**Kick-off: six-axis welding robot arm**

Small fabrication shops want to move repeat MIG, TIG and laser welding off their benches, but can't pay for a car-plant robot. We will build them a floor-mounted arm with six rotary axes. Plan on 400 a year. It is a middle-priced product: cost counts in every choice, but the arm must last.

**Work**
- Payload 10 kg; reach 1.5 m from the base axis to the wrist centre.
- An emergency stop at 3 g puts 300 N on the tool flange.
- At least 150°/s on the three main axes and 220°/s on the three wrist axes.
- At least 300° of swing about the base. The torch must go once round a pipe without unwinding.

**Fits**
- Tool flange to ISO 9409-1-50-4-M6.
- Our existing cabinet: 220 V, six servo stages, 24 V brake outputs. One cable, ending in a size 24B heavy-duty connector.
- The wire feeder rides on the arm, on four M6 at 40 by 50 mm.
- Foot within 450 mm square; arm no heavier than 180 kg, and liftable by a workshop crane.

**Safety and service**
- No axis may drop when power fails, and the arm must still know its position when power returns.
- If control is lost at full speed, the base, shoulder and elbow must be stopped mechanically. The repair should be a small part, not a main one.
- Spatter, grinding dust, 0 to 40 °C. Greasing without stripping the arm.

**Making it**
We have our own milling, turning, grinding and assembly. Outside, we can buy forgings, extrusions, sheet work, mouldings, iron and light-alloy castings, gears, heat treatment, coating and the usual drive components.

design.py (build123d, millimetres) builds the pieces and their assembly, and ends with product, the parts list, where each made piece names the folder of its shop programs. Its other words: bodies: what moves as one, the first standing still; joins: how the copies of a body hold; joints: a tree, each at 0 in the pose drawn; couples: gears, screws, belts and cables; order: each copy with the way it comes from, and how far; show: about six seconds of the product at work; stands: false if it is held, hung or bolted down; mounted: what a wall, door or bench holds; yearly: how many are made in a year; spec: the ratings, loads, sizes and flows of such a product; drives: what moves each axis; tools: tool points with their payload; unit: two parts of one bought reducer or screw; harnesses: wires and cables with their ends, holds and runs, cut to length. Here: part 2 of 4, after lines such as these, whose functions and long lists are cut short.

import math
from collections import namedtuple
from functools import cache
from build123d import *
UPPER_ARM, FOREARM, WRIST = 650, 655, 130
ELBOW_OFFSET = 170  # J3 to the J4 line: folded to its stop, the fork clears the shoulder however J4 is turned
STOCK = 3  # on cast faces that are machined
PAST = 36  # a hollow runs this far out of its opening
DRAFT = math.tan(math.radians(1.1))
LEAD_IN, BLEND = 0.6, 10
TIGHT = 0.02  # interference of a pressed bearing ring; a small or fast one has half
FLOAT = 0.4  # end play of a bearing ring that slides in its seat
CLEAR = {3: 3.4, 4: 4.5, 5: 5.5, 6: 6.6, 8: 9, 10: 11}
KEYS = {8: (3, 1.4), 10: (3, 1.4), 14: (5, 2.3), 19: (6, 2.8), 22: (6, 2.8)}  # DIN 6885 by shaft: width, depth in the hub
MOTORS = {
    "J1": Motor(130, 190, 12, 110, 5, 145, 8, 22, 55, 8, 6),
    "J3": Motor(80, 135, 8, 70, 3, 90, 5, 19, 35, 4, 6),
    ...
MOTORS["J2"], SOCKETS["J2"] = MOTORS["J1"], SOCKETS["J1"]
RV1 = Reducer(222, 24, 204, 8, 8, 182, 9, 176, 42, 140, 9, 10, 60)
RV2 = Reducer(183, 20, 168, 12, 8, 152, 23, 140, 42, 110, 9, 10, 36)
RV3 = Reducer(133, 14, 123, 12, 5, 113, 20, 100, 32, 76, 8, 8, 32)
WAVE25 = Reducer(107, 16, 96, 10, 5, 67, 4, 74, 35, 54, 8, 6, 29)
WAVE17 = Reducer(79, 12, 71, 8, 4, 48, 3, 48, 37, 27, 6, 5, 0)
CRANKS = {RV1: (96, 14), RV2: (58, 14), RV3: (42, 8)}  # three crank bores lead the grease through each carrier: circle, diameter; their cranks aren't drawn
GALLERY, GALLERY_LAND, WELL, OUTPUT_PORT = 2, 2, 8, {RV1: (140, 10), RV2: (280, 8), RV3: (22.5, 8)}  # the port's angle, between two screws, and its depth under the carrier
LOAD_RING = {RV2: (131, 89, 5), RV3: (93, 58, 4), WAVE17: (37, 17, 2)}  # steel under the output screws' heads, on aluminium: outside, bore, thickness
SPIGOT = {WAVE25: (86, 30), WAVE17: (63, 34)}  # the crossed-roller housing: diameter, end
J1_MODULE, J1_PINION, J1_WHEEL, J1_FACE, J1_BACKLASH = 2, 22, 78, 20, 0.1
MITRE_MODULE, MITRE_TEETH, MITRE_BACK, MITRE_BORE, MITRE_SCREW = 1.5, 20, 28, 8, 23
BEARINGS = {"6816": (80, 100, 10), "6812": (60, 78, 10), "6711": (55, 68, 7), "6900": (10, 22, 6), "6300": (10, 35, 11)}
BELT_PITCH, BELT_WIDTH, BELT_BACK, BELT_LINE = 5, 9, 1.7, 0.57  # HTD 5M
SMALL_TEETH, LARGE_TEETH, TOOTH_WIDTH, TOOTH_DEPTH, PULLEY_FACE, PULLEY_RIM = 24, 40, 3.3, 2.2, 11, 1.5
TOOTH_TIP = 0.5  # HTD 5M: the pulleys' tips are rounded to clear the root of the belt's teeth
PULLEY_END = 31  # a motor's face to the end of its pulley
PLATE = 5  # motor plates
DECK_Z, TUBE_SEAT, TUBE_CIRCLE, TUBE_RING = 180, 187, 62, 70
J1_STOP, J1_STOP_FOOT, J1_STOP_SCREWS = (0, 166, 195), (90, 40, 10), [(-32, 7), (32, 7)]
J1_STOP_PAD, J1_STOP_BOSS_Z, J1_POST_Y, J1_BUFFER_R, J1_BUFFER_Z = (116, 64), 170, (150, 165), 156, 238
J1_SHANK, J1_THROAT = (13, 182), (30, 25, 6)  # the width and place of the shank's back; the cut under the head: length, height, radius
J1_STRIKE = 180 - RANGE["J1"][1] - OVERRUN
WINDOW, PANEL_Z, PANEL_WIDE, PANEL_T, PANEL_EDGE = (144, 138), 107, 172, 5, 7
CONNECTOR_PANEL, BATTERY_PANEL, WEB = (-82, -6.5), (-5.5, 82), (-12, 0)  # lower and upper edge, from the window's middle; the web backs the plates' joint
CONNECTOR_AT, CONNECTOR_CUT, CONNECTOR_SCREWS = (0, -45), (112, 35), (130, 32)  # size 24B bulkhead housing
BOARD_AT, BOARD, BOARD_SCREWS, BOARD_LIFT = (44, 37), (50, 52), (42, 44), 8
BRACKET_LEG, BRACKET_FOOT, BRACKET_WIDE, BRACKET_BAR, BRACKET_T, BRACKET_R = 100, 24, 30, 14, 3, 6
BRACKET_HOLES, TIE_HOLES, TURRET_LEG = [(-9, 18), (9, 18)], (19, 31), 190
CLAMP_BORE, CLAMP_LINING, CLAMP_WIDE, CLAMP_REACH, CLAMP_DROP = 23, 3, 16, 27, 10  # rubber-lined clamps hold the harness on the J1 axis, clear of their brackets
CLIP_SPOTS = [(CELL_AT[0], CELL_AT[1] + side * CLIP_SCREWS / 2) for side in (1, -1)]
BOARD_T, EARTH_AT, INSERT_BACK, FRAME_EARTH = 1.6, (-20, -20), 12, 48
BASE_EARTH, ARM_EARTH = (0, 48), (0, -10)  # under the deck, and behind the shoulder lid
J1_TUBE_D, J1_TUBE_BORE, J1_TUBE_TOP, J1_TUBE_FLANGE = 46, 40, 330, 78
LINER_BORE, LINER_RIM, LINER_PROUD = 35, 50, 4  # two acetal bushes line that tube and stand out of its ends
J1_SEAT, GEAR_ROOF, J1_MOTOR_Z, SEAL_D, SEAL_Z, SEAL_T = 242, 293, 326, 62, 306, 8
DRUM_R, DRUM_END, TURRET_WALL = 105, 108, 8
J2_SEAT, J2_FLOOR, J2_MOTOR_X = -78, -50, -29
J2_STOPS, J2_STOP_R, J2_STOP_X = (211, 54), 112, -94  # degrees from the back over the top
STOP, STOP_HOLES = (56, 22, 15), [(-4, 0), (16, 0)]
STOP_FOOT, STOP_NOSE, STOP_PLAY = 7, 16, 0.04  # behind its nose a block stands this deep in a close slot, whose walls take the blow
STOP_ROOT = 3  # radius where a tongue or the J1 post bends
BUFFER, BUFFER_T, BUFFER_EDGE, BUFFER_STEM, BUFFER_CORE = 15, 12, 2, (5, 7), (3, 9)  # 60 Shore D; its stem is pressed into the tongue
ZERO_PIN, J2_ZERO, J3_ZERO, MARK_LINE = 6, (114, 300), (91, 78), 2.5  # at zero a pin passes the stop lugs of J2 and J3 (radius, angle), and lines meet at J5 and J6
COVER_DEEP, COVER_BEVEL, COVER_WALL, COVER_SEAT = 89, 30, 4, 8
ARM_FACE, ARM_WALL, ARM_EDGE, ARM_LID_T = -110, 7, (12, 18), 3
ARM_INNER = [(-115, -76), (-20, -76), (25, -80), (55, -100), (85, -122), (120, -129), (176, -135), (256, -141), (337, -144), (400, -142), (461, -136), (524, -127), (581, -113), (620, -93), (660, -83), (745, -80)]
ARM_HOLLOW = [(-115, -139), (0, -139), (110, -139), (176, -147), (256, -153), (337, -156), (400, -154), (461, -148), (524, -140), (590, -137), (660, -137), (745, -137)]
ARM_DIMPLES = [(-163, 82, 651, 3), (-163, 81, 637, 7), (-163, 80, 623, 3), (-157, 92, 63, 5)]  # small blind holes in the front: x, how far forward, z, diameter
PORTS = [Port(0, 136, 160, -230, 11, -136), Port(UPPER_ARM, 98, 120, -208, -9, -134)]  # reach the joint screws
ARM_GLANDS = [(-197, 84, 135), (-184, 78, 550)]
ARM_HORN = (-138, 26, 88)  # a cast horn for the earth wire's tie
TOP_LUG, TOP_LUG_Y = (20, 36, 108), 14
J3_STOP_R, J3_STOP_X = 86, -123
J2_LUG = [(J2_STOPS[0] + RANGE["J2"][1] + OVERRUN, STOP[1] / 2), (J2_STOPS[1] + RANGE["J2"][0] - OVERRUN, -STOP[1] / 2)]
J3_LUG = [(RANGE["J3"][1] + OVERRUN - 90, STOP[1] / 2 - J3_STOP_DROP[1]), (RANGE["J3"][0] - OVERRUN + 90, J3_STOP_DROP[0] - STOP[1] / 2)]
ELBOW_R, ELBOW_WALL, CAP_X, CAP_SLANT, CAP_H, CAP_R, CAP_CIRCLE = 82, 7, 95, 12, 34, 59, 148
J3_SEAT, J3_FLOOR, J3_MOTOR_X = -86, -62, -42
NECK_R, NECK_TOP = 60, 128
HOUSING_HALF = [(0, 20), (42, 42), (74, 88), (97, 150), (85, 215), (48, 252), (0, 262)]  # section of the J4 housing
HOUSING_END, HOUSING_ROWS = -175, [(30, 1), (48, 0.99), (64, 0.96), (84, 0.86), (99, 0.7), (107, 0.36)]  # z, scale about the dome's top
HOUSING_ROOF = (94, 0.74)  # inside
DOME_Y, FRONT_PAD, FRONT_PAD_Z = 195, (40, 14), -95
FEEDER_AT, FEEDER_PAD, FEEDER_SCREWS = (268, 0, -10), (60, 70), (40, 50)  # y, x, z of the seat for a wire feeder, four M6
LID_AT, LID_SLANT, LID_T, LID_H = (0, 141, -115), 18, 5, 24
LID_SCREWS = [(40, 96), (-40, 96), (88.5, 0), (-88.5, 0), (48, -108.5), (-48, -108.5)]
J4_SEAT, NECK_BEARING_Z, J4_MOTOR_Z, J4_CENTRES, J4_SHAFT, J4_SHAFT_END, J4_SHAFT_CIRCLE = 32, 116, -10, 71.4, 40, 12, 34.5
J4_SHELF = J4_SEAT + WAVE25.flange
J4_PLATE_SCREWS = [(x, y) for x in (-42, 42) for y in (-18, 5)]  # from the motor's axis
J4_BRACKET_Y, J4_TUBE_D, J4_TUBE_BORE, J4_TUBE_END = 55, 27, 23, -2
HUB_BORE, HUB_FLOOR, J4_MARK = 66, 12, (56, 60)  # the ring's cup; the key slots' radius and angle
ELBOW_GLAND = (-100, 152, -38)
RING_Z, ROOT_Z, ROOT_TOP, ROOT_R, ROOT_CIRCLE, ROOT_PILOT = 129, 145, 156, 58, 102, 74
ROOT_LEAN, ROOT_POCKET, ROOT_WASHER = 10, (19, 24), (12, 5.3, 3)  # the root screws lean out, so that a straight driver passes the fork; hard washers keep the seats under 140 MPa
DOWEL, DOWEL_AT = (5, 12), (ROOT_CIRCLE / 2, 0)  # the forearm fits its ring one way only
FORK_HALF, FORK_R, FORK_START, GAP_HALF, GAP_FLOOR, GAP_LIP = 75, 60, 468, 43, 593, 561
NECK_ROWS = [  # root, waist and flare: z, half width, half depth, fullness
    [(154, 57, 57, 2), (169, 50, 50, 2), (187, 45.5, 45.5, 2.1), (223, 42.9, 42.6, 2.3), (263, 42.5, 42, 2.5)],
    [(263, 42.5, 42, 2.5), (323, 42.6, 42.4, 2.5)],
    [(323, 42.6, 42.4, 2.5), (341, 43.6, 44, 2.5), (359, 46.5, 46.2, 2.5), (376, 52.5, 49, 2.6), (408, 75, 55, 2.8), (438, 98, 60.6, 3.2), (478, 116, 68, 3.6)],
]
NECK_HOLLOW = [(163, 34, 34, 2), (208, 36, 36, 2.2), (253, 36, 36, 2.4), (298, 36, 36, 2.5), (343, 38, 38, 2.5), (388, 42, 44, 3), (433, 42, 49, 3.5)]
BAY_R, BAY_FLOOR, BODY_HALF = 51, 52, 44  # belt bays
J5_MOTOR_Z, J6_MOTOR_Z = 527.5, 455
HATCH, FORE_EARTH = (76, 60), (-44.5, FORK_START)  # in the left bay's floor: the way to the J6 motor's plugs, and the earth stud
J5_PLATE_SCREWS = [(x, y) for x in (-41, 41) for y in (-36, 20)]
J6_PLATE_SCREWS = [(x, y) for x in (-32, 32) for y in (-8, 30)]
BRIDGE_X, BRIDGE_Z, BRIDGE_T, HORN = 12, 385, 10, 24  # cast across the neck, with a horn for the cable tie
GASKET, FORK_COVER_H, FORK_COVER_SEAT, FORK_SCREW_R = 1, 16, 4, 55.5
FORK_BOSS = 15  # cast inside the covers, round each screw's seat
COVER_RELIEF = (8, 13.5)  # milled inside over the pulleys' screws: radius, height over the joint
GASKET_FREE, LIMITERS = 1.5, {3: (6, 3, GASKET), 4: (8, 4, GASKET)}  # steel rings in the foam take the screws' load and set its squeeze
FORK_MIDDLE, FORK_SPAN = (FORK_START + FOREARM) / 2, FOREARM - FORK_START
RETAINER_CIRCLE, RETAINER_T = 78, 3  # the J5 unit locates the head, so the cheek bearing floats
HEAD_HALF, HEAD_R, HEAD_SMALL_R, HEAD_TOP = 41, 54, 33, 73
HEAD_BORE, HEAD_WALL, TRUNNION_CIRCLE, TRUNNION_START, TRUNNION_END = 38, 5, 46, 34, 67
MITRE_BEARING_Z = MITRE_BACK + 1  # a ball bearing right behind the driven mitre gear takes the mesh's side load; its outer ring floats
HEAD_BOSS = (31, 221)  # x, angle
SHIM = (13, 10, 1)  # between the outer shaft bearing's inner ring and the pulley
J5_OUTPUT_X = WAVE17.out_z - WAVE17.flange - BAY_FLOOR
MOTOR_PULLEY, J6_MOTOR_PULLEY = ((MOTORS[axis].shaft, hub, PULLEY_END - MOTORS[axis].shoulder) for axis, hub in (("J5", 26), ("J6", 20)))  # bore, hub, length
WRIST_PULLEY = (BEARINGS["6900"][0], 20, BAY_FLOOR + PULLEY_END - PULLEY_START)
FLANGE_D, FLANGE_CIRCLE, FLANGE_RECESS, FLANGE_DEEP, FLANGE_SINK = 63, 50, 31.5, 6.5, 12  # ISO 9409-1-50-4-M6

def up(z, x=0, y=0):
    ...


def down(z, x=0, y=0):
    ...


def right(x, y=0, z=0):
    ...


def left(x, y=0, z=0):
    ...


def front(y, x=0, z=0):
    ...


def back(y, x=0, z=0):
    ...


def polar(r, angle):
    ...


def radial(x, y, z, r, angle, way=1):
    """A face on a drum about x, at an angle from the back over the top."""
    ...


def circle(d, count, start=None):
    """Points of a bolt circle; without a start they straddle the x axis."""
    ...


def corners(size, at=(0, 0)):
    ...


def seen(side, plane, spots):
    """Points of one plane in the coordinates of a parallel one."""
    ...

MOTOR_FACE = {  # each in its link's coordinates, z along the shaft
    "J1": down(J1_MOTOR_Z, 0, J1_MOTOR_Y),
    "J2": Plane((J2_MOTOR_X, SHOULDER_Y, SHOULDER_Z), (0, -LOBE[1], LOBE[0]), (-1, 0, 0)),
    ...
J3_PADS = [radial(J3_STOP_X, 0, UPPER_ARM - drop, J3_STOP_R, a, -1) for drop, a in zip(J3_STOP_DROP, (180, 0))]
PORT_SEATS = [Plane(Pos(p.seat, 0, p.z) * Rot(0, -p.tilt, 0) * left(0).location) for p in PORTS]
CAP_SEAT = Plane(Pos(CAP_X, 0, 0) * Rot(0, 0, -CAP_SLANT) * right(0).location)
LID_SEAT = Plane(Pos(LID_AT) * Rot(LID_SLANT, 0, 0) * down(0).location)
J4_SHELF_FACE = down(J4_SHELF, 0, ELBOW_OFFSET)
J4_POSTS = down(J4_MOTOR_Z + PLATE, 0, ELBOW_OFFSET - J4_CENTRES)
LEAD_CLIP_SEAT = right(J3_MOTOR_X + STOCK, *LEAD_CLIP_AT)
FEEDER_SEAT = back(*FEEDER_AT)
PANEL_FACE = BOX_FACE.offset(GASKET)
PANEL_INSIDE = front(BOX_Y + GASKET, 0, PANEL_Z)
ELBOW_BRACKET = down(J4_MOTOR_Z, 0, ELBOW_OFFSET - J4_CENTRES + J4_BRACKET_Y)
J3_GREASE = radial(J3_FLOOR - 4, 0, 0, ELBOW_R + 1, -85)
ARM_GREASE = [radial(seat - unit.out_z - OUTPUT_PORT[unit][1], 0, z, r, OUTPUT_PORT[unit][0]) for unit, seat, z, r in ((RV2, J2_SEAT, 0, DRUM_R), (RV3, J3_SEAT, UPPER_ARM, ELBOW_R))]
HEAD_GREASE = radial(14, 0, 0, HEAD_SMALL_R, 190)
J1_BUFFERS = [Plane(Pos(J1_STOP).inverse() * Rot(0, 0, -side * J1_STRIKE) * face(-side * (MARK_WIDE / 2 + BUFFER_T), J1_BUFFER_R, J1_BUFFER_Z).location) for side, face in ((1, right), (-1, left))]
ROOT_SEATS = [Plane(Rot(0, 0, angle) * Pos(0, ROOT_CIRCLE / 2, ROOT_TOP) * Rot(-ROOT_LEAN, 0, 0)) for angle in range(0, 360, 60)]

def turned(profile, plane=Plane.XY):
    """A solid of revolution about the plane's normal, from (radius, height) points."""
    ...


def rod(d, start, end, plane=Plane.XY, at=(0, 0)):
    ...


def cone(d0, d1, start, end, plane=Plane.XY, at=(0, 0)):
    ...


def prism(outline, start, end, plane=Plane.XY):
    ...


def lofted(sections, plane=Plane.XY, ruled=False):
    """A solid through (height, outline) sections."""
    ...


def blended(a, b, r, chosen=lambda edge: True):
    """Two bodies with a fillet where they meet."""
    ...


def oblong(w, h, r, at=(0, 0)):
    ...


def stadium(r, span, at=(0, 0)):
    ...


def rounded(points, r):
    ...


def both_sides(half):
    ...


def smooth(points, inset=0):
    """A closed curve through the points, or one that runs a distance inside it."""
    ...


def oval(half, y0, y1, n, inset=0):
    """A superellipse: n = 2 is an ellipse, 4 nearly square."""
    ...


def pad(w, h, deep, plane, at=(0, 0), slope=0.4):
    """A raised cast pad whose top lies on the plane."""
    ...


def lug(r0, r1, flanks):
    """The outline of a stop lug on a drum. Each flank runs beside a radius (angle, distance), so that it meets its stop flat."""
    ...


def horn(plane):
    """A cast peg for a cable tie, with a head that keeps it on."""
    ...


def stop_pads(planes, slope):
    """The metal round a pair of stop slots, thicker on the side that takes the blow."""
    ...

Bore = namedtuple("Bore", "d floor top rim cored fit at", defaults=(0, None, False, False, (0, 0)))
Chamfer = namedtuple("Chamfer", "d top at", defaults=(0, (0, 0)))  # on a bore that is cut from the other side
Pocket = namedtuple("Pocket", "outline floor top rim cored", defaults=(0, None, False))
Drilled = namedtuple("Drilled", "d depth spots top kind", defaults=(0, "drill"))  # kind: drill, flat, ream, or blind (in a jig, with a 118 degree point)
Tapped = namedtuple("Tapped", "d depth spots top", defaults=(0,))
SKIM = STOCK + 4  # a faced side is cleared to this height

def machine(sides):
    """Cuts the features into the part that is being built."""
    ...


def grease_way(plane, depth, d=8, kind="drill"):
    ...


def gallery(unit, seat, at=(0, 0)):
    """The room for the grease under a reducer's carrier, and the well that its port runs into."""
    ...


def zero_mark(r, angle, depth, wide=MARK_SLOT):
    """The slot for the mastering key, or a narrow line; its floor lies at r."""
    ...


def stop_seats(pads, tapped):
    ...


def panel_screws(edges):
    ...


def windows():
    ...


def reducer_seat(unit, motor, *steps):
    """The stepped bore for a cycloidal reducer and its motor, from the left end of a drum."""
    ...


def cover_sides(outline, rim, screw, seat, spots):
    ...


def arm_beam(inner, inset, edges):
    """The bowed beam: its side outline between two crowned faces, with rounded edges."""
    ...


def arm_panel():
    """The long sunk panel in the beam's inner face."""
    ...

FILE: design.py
@cache
def upper_arm_casting():
    face = ARM_FACE + STOCK
    with BuildPart() as outside:
        add(arm_beam(ARM_INNER, 0, ARM_EDGE))
        add(arm_panel(), mode=Mode.SUBTRACT)
        add([rod(2 * r - 1.2, -160, face + 5, right(0, 0, z)) for r, z in ((DRUM_R, 0), (ELBOW_R, UPPER_ARM))])
        add(prism(lug(DRUM_R - 5, J2_STOP_R + STOP[2], J2_LUG), ARM_FACE - 20, face + 5, right(0)))
        add(pad(TOP_LUG[0] + 6, TOP_LUG[1], 32, up(UPPER_ARM + TOP_LUG[2], ARM_FACE - TOP_LUG[0] / 2 + 4, TOP_LUG_Y), slope=0.06))  # guides the J3 zero pin
        add(stop_pads(J3_PADS, 0.3))
        add([cone(62, 52, -10, STOCK, back(y, x, z)) for x, y, z in ARM_GLANDS])
        split(bisect_by=left(face))
    with BuildPart() as hollow:
        add(arm_beam(ARM_HOLLOW, ARM_WALL, (6, 11)))
        add([rod(port.lid + 10, -14, 40, seat) for port, seat in zip(PORTS, PORT_SEATS)], mode=Mode.SUBTRACT)
        add([horn(left(*ARM_HORN)), *[rod(50, -12, 10, back(y, x, z)) for x, y, z in ARM_GLANDS]], mode=Mode.SUBTRACT)
        add([prism(oblong(STOP[0] + 10, STOP[1] + 6, 10, (4, 0)), -33, 0, plane) for plane in J3_PADS], mode=Mode.SUBTRACT)
        add([rod(port.d, port.seat - 20 - PAST, -170, right(0, 0, port.z)) for port in PORTS])
    return outside.part, hollow.part


def upper_arm_sides():
    joints, ports, glands = [], [], back(0)
    for unit, port, seat, r in zip((RV2, RV3), PORTS, (J2_SEAT, J3_SEAT), (131, 114)):
        floor, at = seat - unit.out_z - ARM_FACE, (0, port.z)
        screws = seen(right(0), left(0, 0, port.z), circle(unit.out_circle, unit.out_count, 0))
        joints += [Bore(2 * r, 0, SKIM, at=at), Bore(unit.out_d, floor, fit=True, at=at), *gallery(unit, floor, at), Drilled(CLEAR[unit.out_screw], 24, screws, floor)]
        ports.append(Bore(port.d - 4, -port.floor, -port.floor + 8, at=at))
    return [
        ("joint faces", right(ARM_FACE), [*joints, Drilled(ZERO_PIN, 22, [polar(*J2_ZERO), *seen(right(0), right(0, 0, UPPER_ARM), [polar(*J3_ZERO)])], 0, "ream")]),
        ("screw seats", left(0), [*ports, Tapped(4, 9, [ARM_EARTH], -PORTS[0].floor)]),
        *[("lid seat", seat, [Bore(port.lid + 1, 0, 22, 16), Tapped(4, 9, circle(port.lid - 11, 4))]) for port, seat in zip(PORTS, PORT_SEATS)],
        ("conduit bosses", glands, [feature for (x, y, z), d in zip(ARM_GLANDS, (32, 25)) for feature in (Bore(58, y, y + SKIM, at=(-x, z)), Tapped(d, 16, [(-x, z)], y))]),
        *stop_seats(J3_PADS, 20.5),
        ("dimples", front(0), [Drilled(d, 3, [(x, z)], y, "flat") for x, y, z, d in ARM_DIMPLES]),
    ]


def upper_arm_holes():
    return [grease_way(plane, r - CRANKS[unit][0] / 2, kind="blind") for plane, r, unit in zip(ARM_GREASE, (DRUM_R, ELBOW_R), (RV2, RV3))]


def make_upper_arm():
    outside, hollow = upper_arm_casting()
    with BuildPart() as arm:
        add(outside)
        add(hollow, mode=Mode.SUBTRACT)
        machine(upper_arm_sides() + upper_arm_holes())
    return arm.part


def arm_lid(port):
    with BuildPart() as lid:
        with BuildSketch():
            Circle(port.lid / 2)
            with Locations(circle(port.lid - 11, 4)):
                Circle(CLEAR[4] / 2, mode=Mode.SUBTRACT)
        extrude(amount=ARM_LID_T)
    return lid.part


def make_shoulder_lid():
    return arm_lid(PORTS[0])


def make_arm_top_lid():
    return arm_lid(PORTS[1])


# ================================================================ elbow
def housing_outline(size=1, inset=0):
    points = both_sides(HOUSING_HALF)
    points = points[len(HOUSING_HALF) - 1:] + points[:len(HOUSING_HALF) - 1]
    return smooth([(x * size, DOME_Y + (y - DOME_Y) * size) for x, y in points], inset)


def lid_outline(inset=0):
    """The housing's section on its slanted end."""
    return smooth([(x, (LID_AT[1] - y) / math.cos(math.radians(LID_SLANT))) for x, y in reversed(both_sides(HOUSING_HALF))], inset)


@cache
def elbow_housing_casting():
    drum, neck, end, motor = right(0), up(0, 0, ELBOW_OFFSET), DRUM_END + STOCK, MOTORS["J3"]
    inside, spigot, race = ELBOW_R - ELBOW_WALL, SPIGOT[WAVE25][0] / 2 - STOCK, BEARINGS["6816"][1] / 2
    with BuildPart() as barrel:
        with BuildSketch(Plane.XZ) as section:
            Polygon((0, -end), (ELBOW_R, -end), (ELBOW_R + 1.5 * end * DRAFT, 0), (ELBOW_R - 0.3, end + 12), (0, end + 12), align=None)
            fillet(section.vertices().sort_by(Axis.X)[-1], 150)
        revolve(axis=Axis.Z)
    with BuildPart() as outside:
        housing = prism(housing_outline(), HOUSING_END, HOUSING_ROWS[0][0]) + lofted([(z, housing_outline(size)) for z, size in HOUSING_ROWS])
        housing = blended(housing, rod(2 * NECK_R - 1, J4_SHELF, NECK_TOP + STOCK, neck), BLEND)
        add(blended(housing, (drum.location * barrel.part).rotate(Axis.X, 180), BLEND))
        split(bisect_by=CAP_SEAT.offset(STOCK), keep=Keep.BOTTOM)
        split(bisect_by=LID_SEAT.offset(STOCK), keep=Keep.BOTTOM)
        add(prism(lug(ELBOW_R - 5, J3_STOP_R + STOP[2], J3_LUG), -end, -DRUM_END + 14, drum))
        add(cone(52, 44, -14, STOCK, left(*ELBOW_GLAND)))
        add([pad(*FEEDER_PAD, 18, FEEDER_SEAT.offset(STOCK), slope=0.15), pad(*FRONT_PAD, 12, front(HOUSING_HALF[0][1] - 2, 0, FRONT_PAD_Z), slope=0.2)])
    with BuildPart() as gear_room:
        add(lofted([(z, housing_outline(size, ELBOW_WALL + 3 * (size < 0.9))) for z, size in ((HOUSING_END, 1), *HOUSING_ROWS[:-2], HOUSING_ROOF)], ruled=True))
        split(bisect_by=LID_SEAT.offset(-14), keep=Keep.BOTTOM)
        add(prism(housing_outline(1, 14), HOUSING_END - 15, -40))
        add([rod(2 * NECK_R, J4_SHELF - STOCK, NECK_TOP, neck), rod(2 * ELBOW_R - 4, -end, J3_MOTOR_X + STOCK, drum), rod(42, -13, 5, left(*ELBOW_GLAND)),
             *[rod(16, -20, 0, FEEDER_SEAT, at) for at in corners(FEEDER_SCREWS)], *[rod(15, PLATE - STOCK, PLATE + 8, MOTOR_FACE["J4"], at) for at in J4_PLATE_SCREWS],
             *[prism(oblong(60, 40, 8, (x, -6.5)), PLATE + 4, PLATE + 18, MOTOR_FACE["J4"]) for x in (-64, 64)]], mode=Mode.SUBTRACT)
    with BuildPart() as hollow:
        add(turned([(0, -end), (RV3.od / 2 - 1.5, -end), (RV3.od / 2 - 1.5, J3_SEAT - STOCK), (RV3.pilot / 2 - STOCK, J3_SEAT - STOCK), (RV3.pilot / 2 - STOCK, J3_FLOOR - STOCK),
                    (motor.pilot / 2 - STOCK, J3_FLOOR - STOCK), (motor.pilot / 2 - STOCK, J3_MOTOR_X + STOCK), (inside, J3_MOTOR_X + STOCK), (inside, end + 12), (0, end + 12)], drum))
        split(bisect_by=CAP_SEAT.offset(STOCK), keep=Keep.BOTTOM)
        add([rod(14, -16, STOCK + 1, CAP_SEAT, at) for at in circle(CAP_CIRCLE, 4)], mode=Mode.SUBTRACT)
        add(gear_room.part)
        add(turned([(0, J4_SEAT), (spigot, J4_SEAT), (spigot, J4_SHELF + 18), (race, J4_SHELF + 24), (race, NECK_BEARING_Z - 12), (race - 5, NECK_BEARING_Z - 6),
                    (race - 5, NECK_TOP + PAST), (0, NECK_TOP + PAST)], neck))
    return outside.part, hollow.part


def elbow_housing_sides():
    motor, race, seat = MOTORS["J3"], BEARINGS["6816"][1], NECK_BEARING_Z - FLOAT - NECK_TOP
    zero, shelf = seen(left(0), right(0), [polar(J3_ZERO[0], J3_ZERO[1] - 90)]), J4_SHELF - NECK_TOP
    return [
        ("J3 seat", left(-DRUM_END), [Bore(210, 0, SKIM, 41), *reducer_seat(RV3, motor, J3_SEAT, J3_FLOOR, J3_MOTOR_X), Drilled(ZERO_PIN, 15, zero, 0, "ream")]),
        ("conduit boss", left(*ELBOW_GLAND), [Bore(50, 0, SKIM), Tapped(25, 17, [(0, 0)])]),
        ("J4 seats", up(NECK_TOP, 0, ELBOW_OFFSET), [Bore(2 * NECK_R + 6, 0, SKIM, 20), Bore(race, seat, 0, 7, fit=True), Bore(race - 4, seat - 12, seat, 5),
                                                     Bore(SPIGOT[WAVE25][0], shelf - STOCK - 1, shelf + 22, 5, True, True), zero_mark(*J4_MARK, 8)]),
        ("J3 motor seat", right(J3_MOTOR_X), [Bore(110, 0, STOCK + 1, 26), Chamfer(motor.pilot), Tapped(5, 14, circle(motor.circle, 4))]),
        ("J4 shelf", J4_SHELF_FACE, [Bore(WAVE25.od + 2, 0, STOCK + 1, 16), Chamfer(SPIGOT[WAVE25][0])]),
        ("J4 motor posts", J4_POSTS, [Drilled(18, STOCK + 1, seen(J4_POSTS, MOTOR_FACE["J4"], J4_PLATE_SCREWS), STOCK + 1, "flat")]),
        ("feeder seat", FEEDER_SEAT, [Pocket(oblong(FEEDER_PAD[0] + 14, FEEDER_PAD[1] + 14, 11), 0, SKIM), Tapped(6, 12, corners(FEEDER_SCREWS))]),
        ("cap seat", CAP_SEAT, [Bore(2 * ELBOW_R + 10, 0, SKIM, 22), Tapped(4, 9, circle(CAP_CIRCLE, 4))]),
        ("lid seat", LID_SEAT, [Pocket(lid_outline(-5), 0, SKIM, 24), Tapped(4, 9, LID_SCREWS)]),
    ]


def elbow_housing_holes():
    return [("J4 unit", J4_SHELF_FACE, [Tapped(5, 12, circle(WAVE25.circle, WAVE25.count))]), ("J4 plate", J4_POSTS, [Tapped(5, 13, seen(J4_POSTS, MOTOR_FACE["J4"], J4_PLATE_SCREWS))]),
            ("lead clip", LEAD_CLIP_SEAT, [Tapped(4, 9, [(0, 0)])]), grease_way(J3_GREASE, 28)]


def make_elbow_housing():
    outside, hollow = elbow_housing_casting()
    with BuildPart() as housing:
        add(outside)
        add(hollow, mode=Mode.SUBTRACT)
        machine(elbow_housing_sides() + elbow_housing_holes())
    return housing.part


@cache
def elbow_cap_casting():
    with BuildPart() as outside:
        add(turned([(0, -STOCK), (ELBOW_R + 1, -STOCK), (ELBOW_R + 0.5, 5), (CAP_R, CAP_H), (0, CAP_H)]))
        fillet(outside.edges().filter_by(GeomType.CIRCLE).sort_by(Axis.Z)[1:], 3)
    with BuildPart() as hollow:
        add(turned([(0, -STOCK), (ELBOW_R - 5, -STOCK), (ELBOW_R - 5.5, 5), (CAP_R - 2, CAP_H - COVER_WALL), (0, CAP_H - COVER_WALL)]))
        add([rod(17, -STOCK - 1, CAP_H, at=at) for at in circle(CAP_CIRCLE, 4)], mode=Mode.SUBTRACT)
    return outside.part, hollow.part


def elbow_cap_sides():
    spots = circle(CAP_CIRCLE, 4)
    return [("joint face", down(0), [Bore(2 * ELBOW_R + 14, 0, SKIM, 26), Drilled(CLEAR[4], COVER_SEAT + 2, spots)]),
            ("screw seats", up(COVER_SEAT + 1), [Drilled(9, 14, spots, 14, "flat")])]


def make_elbow_cap():
    outside, hollow = elbow_cap_casting()
    with BuildPart() as cap:
        add(outside)
        add(hollow, mode=Mode.SUBTRACT)
        machine(elbow_cap_sides())
    return cap.part


@cache
def elbow_lid_casting():
    with BuildPart() as outside:
        add(lofted([(-STOCK, lid_outline(0.5)), (LID_T, lid_outline(1))], ruled=True))
        add(lofted([(LID_T - 1, lid_outline(14)), (LID_H, lid_outline(14).scale(0.62))], ruled=True))
    with BuildPart() as hollow:
        add(lofted([(-STOCK, lid_outline(14).scale(0.98)), (LID_H - COVER_WALL, lid_outline(14).scale(0.6))], ruled=True))
    return outside.part, hollow.part


def elbow_lid_sides():
    return cover_sides(lid_outline(-5), 34, 4, LID_T, LID_SCREWS)


def make_elbow_lid():
    outside, hollow = elbow_lid_casting()
    with BuildPart() as lid:
        add(outside)
        add(hollow, mode=Mode.SUBTRACT)
        machine(elbow_lid_sides())
    return lid.part


# ================================================================ forearm
def fork_screws():
    """Cover screws, about the middle of a cheek."""
    y, z = polar(FORK_SCREW_R, 30)
    return corners((2 * FORK_SCREW_R, 104), (0, 8)) + corners((2 * y, FORK_SPAN + 2 * z))


@cache
def forearm_casting():
    half = FORK_HALF + STOCK
    with BuildPart() as outside:
        add([lofted([(z, oval(a, -b, b, n)) for z, a, b, n in rows]) for rows in NECK_ROWS])
        with Locations((0, 0, FORK_START)):
            Box(2 * half, 2 * FORK_R, 2 * FORK_START, mode=Mode.INTERSECT)
        add(prism(stadium(FORK_R, FORK_SPAN, (0, FORK_MIDDLE)), -half, half, right(0)))
        add(turned([(0, ROOT_Z - STOCK), (ROOT_R, ROOT_Z - STOCK), (ROOT_R, ROOT_TOP + 0.5), (ROOT_R - 10, ROOT_TOP + 6), (0, ROOT_TOP + 6)]))
        gap = [(0, GAP_FLOOR), (17, GAP_FLOOR - 1), (FORK_R + 2, GAP_LIP - 2)]
        add(lofted([(y, oblong(2 * (GAP_HALF + abs(y) * DRAFT), 200, 7, (0, z + 100))) for y, z in sorted(both_sides(gap))], front(0), True), mode=Mode.SUBTRACT)
    with BuildPart() as hollow:
        add(lofted([(z, oval(a, -b, b, n)) for z, a, b, n in NECK_HOLLOW]))
        add(rod(ROOT_PILOT - 2 * STOCK - 1, ROOT_Z - PAST, NECK_HOLLOW[0][0] + 2))
        add(prism(rounded(both_sides([(38, J6_MOTOR_Z - 50), (FORK_R - 7, J6_MOTOR_Z - 2), (FORK_R - 7, GAP_LIP - 4), (14, GAP_FLOOR - 8)]), 6), -BODY_HALF, BODY_HALF, right(0)))
        for plane, window in ((left(0), oblong(66, 82, 5, (0, J5_MOTOR_Z - 6))), (right(0), oblong(46, 58, 8, (0, J6_MOTOR_Z - 4)))):
            add(prism(stadium(BAY_R - 2, FORK_SPAN, (0, FORK_MIDDLE)), BAY_FLOOR + STOCK, FORK_HALF + PAST, plane))
            add(prism(window, BODY_HALF - 6, BAY_FLOOR + STOCK, plane))
        add(prism(oblong(*HATCH, 18, (0, J6_MOTOR_Z + 7)), BODY_HALF - 6, BAY_FLOOR + STOCK, left(0)))
        add([prism(oblong(BRIDGE_T + 2, BRIDGE_T, 3), -FORK_R, FORK_R, front(0, BRIDGE_X, BRIDGE_Z)),
             cone(BRIDGE_T + 1, BRIDGE_T - 1, -HORN, 0, up(BRIDGE_Z, BRIDGE_X))], mode=Mode.SUBTRACT)
    return outside.part, hollow.part

def forearm_sides():
    floor, pivot = BAY_FLOOR - FORK_HALF, (0, FORK_SPAN / 2)
    through = GAP_HALF - FORK_HALF - 1
    _, ring, wide = BEARINGS["6711"]

    def cheek(screws, motor_z):
        return [Pocket(stadium(FORK_R + 8, FORK_SPAN), 0, SKIM, 20), Pocket(stadium(BAY_R, FORK_SPAN), floor, cored=True), Tapped(3, 8, fork_screws()),
                Tapped(4, 10, [(u, v + motor_z - FORK_MIDDLE) for u, v in screws], floor)]

    def round_pivot(d, count):
        return [(u, v + pivot[1]) for u, v in circle(d, count)]

    notch = Pocket(oblong(*ROOT_POCKET, 3, (0, ROOT_POCKET[1] / 2)), -ROOT_WASHER[0] / 2 - 0.5, 9)
    return [
        ("J5 cheek", left(-FORK_HALF, 0, FORK_MIDDLE), [*cheek(J5_PLATE_SCREWS, J5_MOTOR_Z), Bore(SPIGOT[WAVE17][0], through, floor, fit=True, at=pivot),
                                                        Tapped(4, 11, round_pivot(WAVE17.circle, WAVE17.count) + seen(left(0, 0, FORK_MIDDLE), right(0), [FORE_EARTH]), floor)]),
        ("J6 cheek", right(FORK_HALF, 0, FORK_MIDDLE), [*cheek(J6_PLATE_SCREWS, J6_MOTOR_Z), Bore(ring, floor - wide, floor, fit=True, at=pivot),
                                                        Bore(ring - 4, through, floor - wide, at=pivot), Tapped(4, 11, round_pivot(RETAINER_CIRCLE, 4), floor)]),
        *[("screw seat", Plane(seat.location * back(0).location), [notch]) for seat in ROOT_SEATS],
        ("J5 zero line", back(0), [Pocket(oblong(14, MARK_LINE, 1, (GAP_HALF + 5, FOREARM)), FORK_R - 1.5, FORK_R + 1)]),
        ("root", down(ROOT_Z), [Bore(2 * ROOT_R + 8, 0, SKIM, 30), Bore(ROOT_PILOT, -6, 0, 5, fit=True), Drilled(DOWEL[0], DOWEL[1] / 2 + 0.3, [DOWEL_AT], 0, "ream")]),
    ]


def root_mouths():
    """Where the leaning screws cross the joint between forearm and ring."""
    return [seat.offset((ROOT_Z - ROOT_TOP) / math.cos(math.radians(ROOT_LEAN))) for seat in ROOT_SEATS]


def forearm_holes():
    return [("root screw", Plane(mouth.location * down(0).location), [Drilled(CLEAR[5], ROOT_TOP - ROOT_Z + 1, [(0, 0)])]) for mouth in root_mouths()]


def make_forearm():
    outside, hollow = forearm_casting()
    with BuildPart() as forearm:
        add(outside)
        add(hollow, mode=Mode.SUBTRACT)
        machine(forearm_sides() + forearm_holes())
    return forearm.part


@cache
def fork_cover_casting():
    with BuildPart() as outside:
        add(lofted([(z, stadium(r, FORK_SPAN)) for z, r in ((-STOCK, FORK_R), (5, FORK_R - 0.3), (FORK_COVER_H, FORK_R - 20))], ruled=True))
    with BuildPart() as hollow:
        add(lofted([(z, stadium(r, FORK_SPAN)) for z, r in ((-STOCK, BAY_R - 0.5), (5, BAY_R - 1), (FORK_COVER_H - 3.5, BAY_R - 13))], ruled=True))
        add([cone(FORK_BOSS, FORK_BOSS + 1, -STOCK - 1, FORK_COVER_H, at=at) for at in fork_screws()], mode=Mode.SUBTRACT)
    return outside.part, hollow.part


def fork_cover_sides():
    deep, (half, high) = FORK_COVER_H - FORK_COVER_SEAT, COVER_RELIEF
    spots = [Bore(2 * half, -high, STOCK - high, at=(0, FORK_MIDDLE - z)) for z in (FOREARM, J5_MOTOR_Z, J6_MOTOR_Z)]
    return [*cover_sides(stadium(FORK_R + 6, FORK_SPAN), 18, 3, FORK_COVER_SEAT, fork_screws()), ("pulley reliefs", down(0), spots),
            ("screw seats", up(FORK_COVER_H), [Drilled(9, deep, fork_screws(), 0, "flat")])]


@cache
def make_fork_cover():
    outside, hollow = fork_cover_casting()
    with BuildPart() as cover:
        add(outside)
        add(hollow, mode=Mode.SUBTRACT)
        machine(fork_cover_sides())
    return cover.part


def gasket(outline, openings, screw, spots):
    with BuildPart() as sheet:
        with BuildSketch():
            add(outline)
            add(openings, mode=Mode.SUBTRACT)
            with Locations(spots):
                Circle(LIMITERS[screw][0] / 2, mode=Mode.SUBTRACT)
        extrude(amount=GASKET_FREE)
    return sheet.part


@cache
def make_fork_gasket():
    return gasket(stadium(FORK_R, FORK_SPAN), [stadium(BAY_R - 0.5, FORK_SPAN)], 3, fork_screws())


def make_elbow_gasket():
    return gasket(lid_outline(0.5), [lid_outline(14)], 4, LID_SCREWS)


def make_panel_gasket():
    return gasket(oblong(PANEL_WIDE, BATTERY_PANEL[1] - CONNECTOR_PANEL[0], 2), windows(), 4, panel_screws(CONNECTOR_PANEL) + panel_screws(BATTERY_PANEL))


# ================================================================ head
@cache
def wrist_head_casting():
    end, seat = HEAD_HALF + STOCK, WAVE17.od / 2
    with BuildPart() as outside:
        add(turned([(0, -end), (HEAD_R, -end), (HEAD_R, -30), (HEAD_R - 4, -13), (HEAD_R - 8, -9), (HEAD_SMALL_R, -6), (HEAD_SMALL_R, end), (0, end)], right(0)))
        add(turned([(0, 0), (HEAD_SMALL_R - 1, 0), (seat, HEAD_TOP - 20), (seat, HEAD_TOP + STOCK), (0, HEAD_TOP + STOCK)]))
        add(cone(18, 7, -2, 3.5, radial(HEAD_BOSS[0], 0, 0, HEAD_SMALL_R, HEAD_BOSS[1])))
    with BuildPart() as hollow:
        add([rod(HEAD_BORE - 2 * STOCK, J5_OUTPUT_X + HEAD_WALL + STOCK, HEAD_HALF + PAST, right(0)), rod(HEAD_BORE - 2 * STOCK - 2, 0, HEAD_TOP + PAST)])
        add(turned([(0, 45), (22, 45), (26, 50), (26, 54), (20, HEAD_TOP - 12), (0, HEAD_TOP - 12)]))
    return outside.part, hollow.part


def wrist_head_sides():
    output, (_, race, wide), seat = -HEAD_HALF - J5_OUTPUT_X, BEARINGS["6300"], MITRE_BEARING_Z - 2 - HEAD_TOP
    return [
        ("J6 seat", up(HEAD_TOP), [Bore(WAVE17.od + 8, 0, SKIM), Bore(WAVE17.pilot, -4, fit=True), Bore(race + 6, seat + wide + 4, -4), Bore(race, seat, seat + wide + 4, fit=True),
                                   Bore(race - 1, 8 - HEAD_TOP, seat), Tapped(4, 10, circle(WAVE17.circle, WAVE17.count)), zero_mark(WAVE17.od / 2 - 1.5, 90, 5, MARK_LINE)]),
        ("J5 seat", left(-HEAD_HALF), [Bore(2 * HEAD_R + 6, 0, SKIM), Bore(2 * HEAD_R - 14, output + 2), Bore(WAVE17.out_d, output, output + 2, fit=True),
                                       Drilled(CLEAR[5], HEAD_WALL + 1, circle(WAVE17.out_circle, WAVE17.out_count, 0), output), zero_mark(HEAD_R - 1.5, 180, 5, MARK_LINE)]),
        ("trunnion seat", right(HEAD_HALF), [Bore(2 * HEAD_SMALL_R + 6, 0, SKIM), Bore(HEAD_BORE, J5_OUTPUT_X + HEAD_WALL - HEAD_HALF, fit=True), Tapped(4, 13, circle(TRUNNION_CIRCLE, 4))]),
    ]


def wrist_head_holes():
    return [grease_way(HEAD_GREASE, 15)]


def make_wrist_head():
    outside, hollow = wrist_head_casting()
    with BuildPart() as head:
        add(outside)
        add(hollow, mode=Mode.SUBTRACT)
        machine(wrist_head_sides() + wrist_head_holes())
    return head.part


# ================================================================ turned pieces: (radius, height) profiles, then what the mill adds
def turned_piece(profile, sides=()):
    with BuildPart() as piece:
        with BuildSketch(Plane.XZ):
            Polygon(*profile, align=None)
        revolve(axis=Axis.Z)
        machine(sides)
    return piece.part


def keyway(bore):
    """Width, and reach from the axis."""
    return KEYS[bore][0], bore / 2 + KEYS[bore][1]


def keyway_cut(bore, start, end):
    wide, reach = keyway(bore)
    return Solid.make_box(reach, wide, end - start, Plane((0, -wide / 2, start)))


def j1_tube_profile():
    r, bore, flange, top, c = J1_TUBE_D / 2, J1_TUBE_BORE / 2, J1_TUBE_FLANGE / 2 - 0.03, J1_TUBE_TOP - TUBE_SEAT, LEAD_IN
    deck = J1_SEAT - RV1.out_z - GALLERY - TUBE_SEAT
    return [(bore + 2, 0), (flange - c, 0), (flange, c), (flange, deck - c), (flange - c, deck), (r, deck), (r, top - 3), (r - 1, top), (bore + 1, top), (bore, top - 1), (bore, 2)]


def j1_tube_sides():
    return [("flange", down(0), [Tapped(4, 7, circle(TUBE_CIRCLE, 4))])]


def make_j1_tube():
    return turned_piece(j1_tube_profile(), j1_tube_sides())


def j1_liner_profile():
    r, bore, rim, top, end = J1_TUBE_BORE / 2 + 0.04, LINER_BORE / 2, LINER_RIM / 2, LINER_PROUD, (TUBE_SEAT - J1_TUBE_TOP) / 2 + 0.5
    return [(bore + 0.8, end), (r - 0.5, end), (r, end + 2), (r, 0), (rim, 0), (rim, top - 1), (rim - 1, top), (bore + 4, top), (bore + 2, top - 2), (bore, -3), (bore, end + 4)]


@cache
def make_j1_liner():
    return turned_piece(j1_liner_profile())


def j4_tube_profile():
    r, bore, end = J4_TUBE_D / 2, J4_TUBE_BORE / 2, J4_TUBE_END - J4_SEAT - WAVE25.out_z
    return [(bore + 1, end), (r - 0.5, end), (r, end + 0.5), (r, 0), (17.9, 0), (17.9, 3), (bore + 1.5, 3), (bore, 1.5), (bore, end + 1)]


def make_j4_tube():
    return turned_piece(j4_tube_profile())


def j4_ring_profile():
    """Its cup reaches through the neck bearing to the unit's output."""
    (bore, _, wide), high, pilot, seat, cup, c = BEARINGS["6816"], ROOT_Z - RING_Z, ROOT_PILOT / 2 - 0.05, WAVE25.out_d / 2, HUB_BORE / 2, LEAD_IN
    floor, race, journal, hub = J4_SEAT + WAVE25.out_z - RING_Z, NECK_BEARING_Z - RING_Z, (bore + TIGHT / 2) / 2, bore / 2 - 0.3
    return [(seat + c, floor - 3), (hub, floor - 3), (hub, race - 2), (journal, race - 1), (journal, race + wide), (bore / 2 + 2.5, race + wide), (bore / 2 + 2.5, 0),
            (NECK_R - 1, 0), (NECK_R, 1), (NECK_R, high - 1), (NECK_R - 1, high), (pilot, high), (pilot, high + 4 - c), (pilot - c, high + 4), (cup + 1, high + 4), (cup, high + 3),
            (cup, floor + HUB_FLOOR), (15, floor + HUB_FLOOR), (13, floor + HUB_FLOOR - 2), (13, floor + 3), (18, floor + 3), (18, floor), (seat, floor), (seat, floor - 3 + c)]


def j4_ring_sides():
    floor = J4_SEAT + WAVE25.out_z + HUB_FLOOR - ROOT_Z
    return [("holes", up(ROOT_Z - RING_Z), [Drilled(CLEAR[6], HUB_FLOOR + 1, circle(WAVE25.out_circle, WAVE25.out_count), floor),
                                            Drilled(DOWEL[0], DOWEL[1] / 2, [DOWEL_AT], 0, "ream"), zero_mark(*J4_MARK, ROOT_Z - RING_Z + 0.5)])]


def j4_ring_holes():
    return [("root screw", Plane(Pos(0, 0, -RING_Z) * mouth.location), [Tapped(5, 12, [(0, 0)])]) for mouth in root_mouths()]


def make_j4_ring():
    return turned_piece(j4_ring_profile(), j4_ring_sides() + j4_ring_holes())


def tool_flange_profile():
    r, seat, recess, top, c = FLANGE_D / 2 - 0.01, WAVE17.out_d / 2, FLANGE_RECESS / 2, WRIST - HEAD_TOP - WAVE17.out_z, LEAD_IN
    return [(seat + c, -2), (r - 3, -2), (r, 1), (r, top - 1.5), (r - 1.5, top), (recess + c, top), (recess, top - c), (recess, top - FLANGE_DEEP), (6, top - FLANGE_DEEP), (6, 0), (seat, 0), (seat, c - 2)]


def tool_flange_sides():
    top, screws = WRIST - HEAD_TOP - WAVE17.out_z, circle(WAVE17.out_circle, WAVE17.out_count, 0)
    return [("tool face", up(top), [Drilled(9, FLANGE_SINK, screws, 0, "flat"), Drilled(CLEAR[5], top - FLANGE_SINK + 1, screws, -FLANGE_SINK),
                                    Tapped(6, 12, circle(FLANGE_CIRCLE, 4)), Drilled(6, 9, [(0, FLANGE_CIRCLE / 2)], 0, "ream"), zero_mark(FLANGE_D / 2 - 1, 90, 5, MARK_LINE)])]


def make_tool_flange():
    return turned_piece(tool_flange_profile(), tool_flange_sides())


def trunnion_profile():
    (_, seat, wide), journal, pilot, c = BEARINGS["6900"], (BEARINGS["6711"][0] + TIGHT) / 2, HEAD_BORE / 2 - 0.015, LEAD_IN
    a, b, seat, shoulder = TRUNNION_START, TRUNNION_END, (seat - TIGHT / 2) / 2, BAY_FLOOR + FLOAT
    return [(seat + c, a), (pilot - c, a), (pilot, a + c), (pilot, HEAD_HALF), (journal - c, HEAD_HALF), (journal, HEAD_HALF + c), (journal, shoulder), (journal + 2, shoulder),
            (journal + 2, BAY_FLOOR + 3), (15, BAY_FLOOR + 3), (15, b - c), (15 - c, b), (seat + c, b), (seat, b - c), (seat, b - wide), (seat - 1.5, b - wide),
            (seat - 1.5, a + wide), (seat, a + wide), (seat, a + c)]


def trunnion_sides():
    return [("holes", down(HEAD_HALF), [Drilled(CLEAR[4], 15, circle(TRUNNION_CIRCLE, 4))])]


def make_trunnion():
    return turned_piece(trunnion_profile(), trunnion_sides())


def bearing_spacer_profile():
    """Between the inner rings, so that the pulley's screw doesn't load the balls."""
    bore, _, wide = BEARINGS["6900"]
    inside, face, length, c = bore / 2, SHIM[0] / 2, TRUNNION_END - TRUNNION_START - 2 * wide, 0.3
    return [(inside + c, 0), (face, 0), (face + c, c), (face + c, length - c), (face, length), (inside + c, length), (inside, length - c), (inside, c)]


def make_bearing_spacer():
    return turned_piece(bearing_spacer_profile())


def cross_shaft_profile():
    stub, r, end = (MITRE_BORE - 0.01) / 2, (BEARINGS["6900"][0] - 0.01) / 2, BAY_FLOOR + PULLEY_END - 0.5
    return [(0, 12), (stub - 0.5, 12), (stub, 12.5), (stub, MITRE_BACK), (r + 1.5, MITRE_BACK), (r + 1.5, TRUNNION_START), (r, TRUNNION_START), (r, end - 0.5), (r - 0.5, end), (0, end)]


def cross_shaft_sides():
    r, end = BEARINGS["6900"][0] / 2, BAY_FLOOR + PULLEY_END - 0.5
    return [("key seat and flat", right(0), [Pocket(stadium(1.5, 7, (0, end - 7)), r - 1.8, r), Pocket(oblong(16, 6, 1.5, (0, MITRE_SCREW)), MITRE_BORE / 2 - 0.5, r)]),
            ("end thread", up(end), [Tapped(4, 9, [(0, 0)])])]


def make_cross_shaft():
    return turned_piece(cross_shaft_profile(), cross_shaft_sides())


def flank(module, teeth, backlash):
    """(radius, half angle) up the involute flank of a tooth, from the root."""
    r = module * teeth / 2
    base, root = r * math.cos(math.radians(20)), r - 1.25 * module

    def unwound(radius):
        angle = math.acos(min(base / radius, 1))
        return math.tan(angle) - angle

    half = (math.pi * module / 2 - backlash) / (2 * r) + unwound(r)
    return [(radius, math.degrees(half - unwound(radius))) for radius in (root + 2.25 * module * k / 6 for k in range(7))]


def gear_outline(module, teeth, backlash):
    side, edges = flank(module, teeth, backlash), []
    for k in range(teeth):
        rise, fall = ([Vector(polar(r, 360 * k / teeth + way * a)) for r, a in side] for way in (-1, 1))
        edges += [Edge.make_spline(rise), Edge.make_line(rise[-1], fall[-1]), Edge.make_spline(fall[::-1]), Edge.make_line(fall[0], polar(side[0][0], 360 * (k + 1) / teeth - side[0][1]))]
    return Face(Wire(edges))


def j1_pinion_profile():
    motor, tip, c = MOTORS["J1"], J1_MODULE * (J1_PINION + 2) / 2, LEAD_IN
    bore, end = motor.shaft / 2, motor.shaft_l - motor.shoulder + 1
    return [(bore + c, 0), (17 - c, 0), (17, c), (17, end - J1_FACE), (tip - c, end - J1_FACE), (tip, end - J1_FACE + c), (tip, end - c), (tip - c, end), (bore + c, end), (bore, end - c), (bore, c)]


def make_j1_pinion():
    with BuildPart() as pinion:
        add(turned(j1_pinion_profile()))
        extrude(gear_outline(J1_MODULE, J1_PINION, J1_BACKLASH), 60, (0, 0, 1), mode=Mode.INTERSECT)
        add(keyway_cut(MOTORS["J1"].shaft, 0, 60), mode=Mode.SUBTRACT)
    return pinion.part


def pulley_r(teeth):
    return round(teeth * BELT_PITCH / (2 * math.pi) - BELT_LINE, 2)


def pulley_profile(bore, hub, length):
    r, rim, c = pulley_r(SMALL_TEETH), length - PULLEY_FACE, 0.4
    return [(bore / 2 + c, 0), (hub / 2, 0), (hub / 2, rim - PULLEY_RIM), (r + 3, rim - PULLEY_RIM), (r + 3, rim), (r, rim), (r, length - c), (r - c, length), (bore / 2 + c, length),
            (bore / 2, length - c), (bore / 2, c)]


def pulley_outline(teeth):
    r = pulley_r(teeth)
    with BuildSketch() as outline:
        Circle(r)
        with PolarLocations(r - TOOTH_DEPTH + TOOTH_WIDTH / 2, teeth):
            Circle(TOOTH_WIDTH / 2, mode=Mode.SUBTRACT)
        fillet([v for v in outline.vertices() if math.hypot(v.X, v.Y) > r - 0.01], TOOTH_TIP)
    return outline.face()


def pulley(profile, teeth, face_start, bore=None):
    with BuildPart() as wheel:
        add(turned(profile))
        with BuildSketch(up(face_start)):
            Circle(pulley_r(teeth) + 1)
            add(pulley_outline(teeth), mode=Mode.SUBTRACT)
        extrude(amount=PULLEY_FACE, mode=Mode.SUBTRACT)
        if bore:
            add(keyway_cut(bore, 0, face_start + PULLEY_FACE), mode=Mode.SUBTRACT)
    return wheel.part


def small_pulley(bore, hub, length):
    return pulley(pulley_profile(bore, hub, length), SMALL_TEETH, length - PULLEY_FACE, bore)


@cache
def make_motor_pulley():
    return small_pulley(*MOTOR_PULLEY)


def make_j6_motor_pulley():
    return small_pulley(*J6_MOTOR_PULLEY)


@cache
def make_wrist_pulley():
    return small_pulley(*WRIST_PULLEY)


def hollow_pulley_profile():
    r, seat, bore, end, c = pulley_r(LARGE_TEETH), J4_SHAFT / 2, WAVE25.bore / 2, PULLEY_RIM + PULLEY_FACE, 0.4
    return [(seat + c, 0), (r + 3, 0), (r + 3, PULLEY_RIM), (r, PULLEY_RIM), (r, end - c), (r - c, end), (24, end), (24, end + 3), (bore, end + 3), (bore, end - 2), (seat, end - 2), (seat, c)]


def hollow_pulley_sides():
    return [("screw holes", up(PULLEY_RIM + PULLEY_FACE + 3), [Drilled(CLEAR[3], 6, circle(J4_SHAFT_CIRCLE, 6))])]


def make_hollow_pulley():
    with BuildPart() as wheel:
        add(pulley(hollow_pulley_profile(), LARGE_TEETH, PULLEY_RIM))
        machine(hollow_pulley_sides())
    return wheel.part


# ================================================================ stops
def j1_post_outline():
    """Each flank of the head lies parallel to the rib that strikes it; the shank tapers behind."""
    seat = J1_BUFFERS[0].origin
    head = [(seat.X + (y - J1_STOP[1] - seat.Y) * math.tan(math.radians(J1_STRIKE)), y - J1_STOP[1]) for y in J1_POST_Y]
    return rounded(both_sides([*head, (J1_SHANK[0] / 2, J1_SHANK[1] - J1_STOP[1])]), 1)


def j1_stop_outline():
    return oblong(*J1_STOP_FOOT[:2], 6)


def j1_stop_sides():
    (long, high, r), foot, half = J1_THROAT, J1_STOP_FOOT[2], math.ceil(j1_post_outline().bounding_box().max.X) + STOP_ROOT
    throat = oblong(long, high, r, (J1_POST_Y[1] - J1_STOP[1] - long / 2, foot + high / 2))
    return [("screw holes", up(foot), [Drilled(CLEAR[10], foot + 1, J1_STOP_SCREWS)]), ("throat", right(half), [Pocket(throat, -2 * half)])]


def stem_hole(seat, depth, kind="drill"):
    return "buffer hole", seat, [Drilled(BUFFER_STEM[0], depth, [(0, 0)], 0, kind)]


def j1_stop_holes():
    return [stem_hole(seat, BUFFER_STEM[1] + 0.2, "blind") for seat in J1_BUFFERS]


def make_j1_stop():
    with BuildPart() as stop:
        extrude(j1_stop_outline(), J1_STOP_FOOT[2], (0, 0, 1))
        extrude(j1_post_outline(), J1_BUFFERS[0].origin.Z + BUFFER / 2, (0, 0, 1))
        fillet(stop.faces().filter_by(Axis.Z).sort_by(Axis.Z)[1].inner_wires()[0].edges(), STOP_ROOT)
        machine(j1_stop_sides() + j1_stop_holes())
    return stop.part


@cache
def make_stop_buffer():
    """It sits on z = 0, with the stem below; its back edges clear the root of the tongue"""
    (stem, long), (core, deep), back_face = BUFFER_STEM, BUFFER_CORE, BUFFER - 2 * BUFFER_EDGE
    with BuildPart() as buffer:
        with BuildSketch(up(BUFFER_EDGE)):
            RectangleRounded(BUFFER, BUFFER, 1.5)
        extrude(amount=BUFFER_T - BUFFER_EDGE, taper=1)
        add(lofted([(0, oblong(back_face, BUFFER - 0.1, 1.5)), (BUFFER_EDGE, oblong(BUFFER, BUFFER, 1.5))], ruled=True))
        add(turned([(0, -long), (stem / 2 - 0.5, -long), (stem / 2 + 0.1, 1.5 - long), (stem / 2 + 0.2, 0), (0, 0)]))
        add(cone(core - 0.4, core, BUFFER_T - deep, BUFFER_T), mode=Mode.SUBTRACT)
    return buffer.part


def stop_block_outline():
    return oblong(STOP[0], STOP[1] - STOP_PLAY, 2)


def buffer_seat(hand):
    """The struck face of a block's tongue: toward -y on the front blocks (hand -1), toward +y on the back ones."""
    return Plane(((BUFFER - STOP[0]) / 2, hand * (STOP[1] / 2 - BUFFER_T), STOP[2] - BUFFER / 2), (1, 0, 0), (0, hand, 0))


def stop_block_sides(hand):
    room = oblong(2 * STOP_NOSE, 2 * BUFFER_T, STOP_ROOT, (-STOP[0] / 2, hand * STOP[1] / 2))
    return [("screw holes and buffer seat", up(STOP[2]), [Pocket(room, -BUFFER - 0.5), Drilled(CLEAR[8], STOP[2] + STOP_FOOT + 1, STOP_HOLES)]),
            ("nose", down(-STOP_FOOT), [Pocket(oblong(2 * STOP_NOSE, STOP[1] + 24, 11, (-STOP[0] / 2, 0)), BUFFER - STOP[2] - STOP_FOOT)])]


def stop_block_holes(hand):
    return [stem_hole(buffer_seat(hand), STOP[1] - BUFFER_T + 1)]


def stop_block(hand):
    with BuildPart() as block:
        with BuildSketch(up(-STOP_FOOT)):
            add(stop_block_outline())
        extrude(amount=STOP_FOOT + STOP[2])
        machine(stop_block_sides(hand) + stop_block_holes(hand))
    return block.part


@cache
def make_stop_block():
    return stop_block(-1)


@cache
def make_back_stop_block():
    return stop_block(1)


def plate(outline, thickness, sides=()):
    with BuildPart() as piece:
        extrude(outline, thickness, (0, 0, 1))
        machine(sides)
    return piece.part


def motor_plate_outline(edge, motor, screws, screw):
    """The slots let the motor slide to tension its belt."""
    with BuildSketch() as outline:
        add(edge)
        Circle(motor.pilot / 2 + 0.15, mode=Mode.SUBTRACT)
        with Locations(screws):
            SlotCenterToCenter(4, CLEAR[screw], rotation=90, mode=Mode.SUBTRACT)
    return outline.face()


def motor_plate_sides(motor, *more):
    return [("threads", up(PLATE), [Tapped(motor.screw, PLATE + 2, circle(motor.circle, 4)), *more])]


def j4_plate_outline():
    return motor_plate_outline(rounded(both_sides([(20, -56), (50, -29), (50, 14), (32, 14), (32, 32)]), 4), MOTORS["J4"], J4_PLATE_SCREWS, 5)


def j4_plate_sides():
    return motor_plate_sides(MOTORS["J4"], Tapped(4, PLATE + 2, seen(MOTOR_FACE["J4"], ELBOW_BRACKET, BRACKET_HOLES)))


def make_j4_plate():
    return plate(j4_plate_outline(), PLATE, j4_plate_sides())


def j5_plate_outline():
    return motor_plate_outline(oblong(97, 82, 5, (0, -5)), MOTORS["J5"], J5_PLATE_SCREWS, 4)


def j5_plate_sides():
    return motor_plate_sides(MOTORS["J5"])


def make_j5_plate():
    return plate(j5_plate_outline(), PLATE, j5_plate_sides())


def j6_plate_outline():
    return motor_plate_outline(rounded(both_sides([(25, -26), (40, -14), (40, 40)]), 5), MOTORS["J6"], J6_PLATE_SCREWS, 4)


def j6_plate_sides():
    return motor_plate_sides(MOTORS["J6"])


def make_j6_plate():
    return plate(j6_plate_outline(), PLATE, j6_plate_sides())


def ring_outline(outside, inside, hole=None, spots=()):
    with BuildSketch() as outline:
        Circle(outside / 2)
        Circle(inside / 2, mode=Mode.SUBTRACT)
        if hole:
            with Locations(spots):
                Circle(hole / 2, mode=Mode.SUBTRACT)
    return outline.face()


@cache
def make_pulley_flange():
    return plate(ring_outline(2 * round(pulley_r(SMALL_TEETH) + 3, 1), CLEAR[4]), PULLEY_RIM)


def load_ring(unit):
    """Spreads the output screws' preload, so that the aluminium under them doesn't creep."""
    outside, bore, thickness = LOAD_RING[unit]
    return plate(ring_outline(outside, bore, CLEAR[unit.out_screw], output_spots(unit)), thickness)


def make_j2_load_ring():
    return load_ring(RV2)


def make_j3_load_ring():
    return load_ring(RV3)


def make_j5_load_ring():
    return load_ring(WAVE17)


def bearing_retainer_outline():
    return ring_outline(RETAINER_CIRCLE + 12, BEARINGS["6711"][1] - 4, CLEAR[4], circle(RETAINER_CIRCLE, 4))


def bearing_retainer_sides():
    return [("recess", down(0), [Bore(BEARINGS["6711"][1] + 1, -2 * FLOAT, 0, 4)])]


def make_bearing_retainer():
    return plate(bearing_retainer_outline(), RETAINER_T, bearing_retainer_sides())


def panel_outline(edges):
    with BuildSketch() as outline:
        add(oblong(PANEL_WIDE, edges[1] - edges[0], 2, (0, sum(edges) / 2)))
        with Locations(panel_screws(edges)):
            Circle(CLEAR[4] / 2, mode=Mode.SUBTRACT)
    return outline.face()


def connector_plate_outline():
    with BuildSketch() as outline:
        add(panel_outline(CONNECTOR_PANEL))
        with Locations(CONNECTOR_AT):
            RectangleRounded(*CONNECTOR_CUT, 2, mode=Mode.SUBTRACT)
    return outline.face()


def connector_plate_sides():
    return [("threads", up(PANEL_T), [Tapped(4, PANEL_T + 2, corners(CONNECTOR_SCREWS, CONNECTOR_AT) + seen(PANEL_FACE, PANEL_INSIDE, [EARTH_AT]))])]


def make_connector_plate():
    return plate(connector_plate_outline(), PANEL_T, connector_plate_sides())


def battery_plate_sides():
    return [("threads", up(PANEL_T), [Tapped(d, PANEL_T + 2, seen(PANEL_FACE, PANEL_INSIDE, spots)) for d, spots in ((4, CLIP_SPOTS), (3, corners(BOARD_SCREWS, BOARD_AT)))])]


def make_battery_plate():
    """A hatch that brings the cells and their board out with it."""
    return plate(panel_outline(BATTERY_PANEL), PANEL_T, battery_plate_sides())


def bracket_edge(start, leg):
    """Half of the leg's outline: a bar for a clamp or a cable tie, with a head that keeps the tie on."""
    wide, bar = BRACKET_WIDE / 2, BRACKET_BAR / 2
    return [(wide, start), (wide, leg - 80), (bar, leg - 40), (bar, leg - 6), (bar + 4, leg - 6), (bar + 4, leg)]


def tie_bracket(leg):
    t = BRACKET_T
    with BuildPart() as bracket:
        with BuildSketch(Plane.YZ) as section:
            Polygon((0, 0), (BRACKET_FOOT, 0), (BRACKET_FOOT, t), (t, t), (t, leg), (0, leg), align=None)
            fillet(section.vertices().sort_by_distance((t, t, 0))[0], BRACKET_R)
            fillet(section.vertices().sort_by_distance((0, 0, 0))[0], BRACKET_R + t)
        extrude(amount=BRACKET_WIDE / 2, both=True)
        add(prism(rounded(both_sides(bracket_edge(-5, leg)), 1.5), -BRACKET_FOOT, 0, front(0)), mode=Mode.INTERSECT)
        with Locations(BRACKET_HOLES):
            Hole(CLEAR[4] / 2)
        add([rod(CLEAR[5], 0, t, back(0, 0, z)) for z in (*TIE_HOLES, leg - CLAMP_DROP)], mode=Mode.SUBTRACT)
    return bracket.part


@cache
def make_cable_bracket():
    return tie_bracket(BRACKET_LEG)


def make_turret_bracket():
    return tie_bracket(TURRET_LEG)
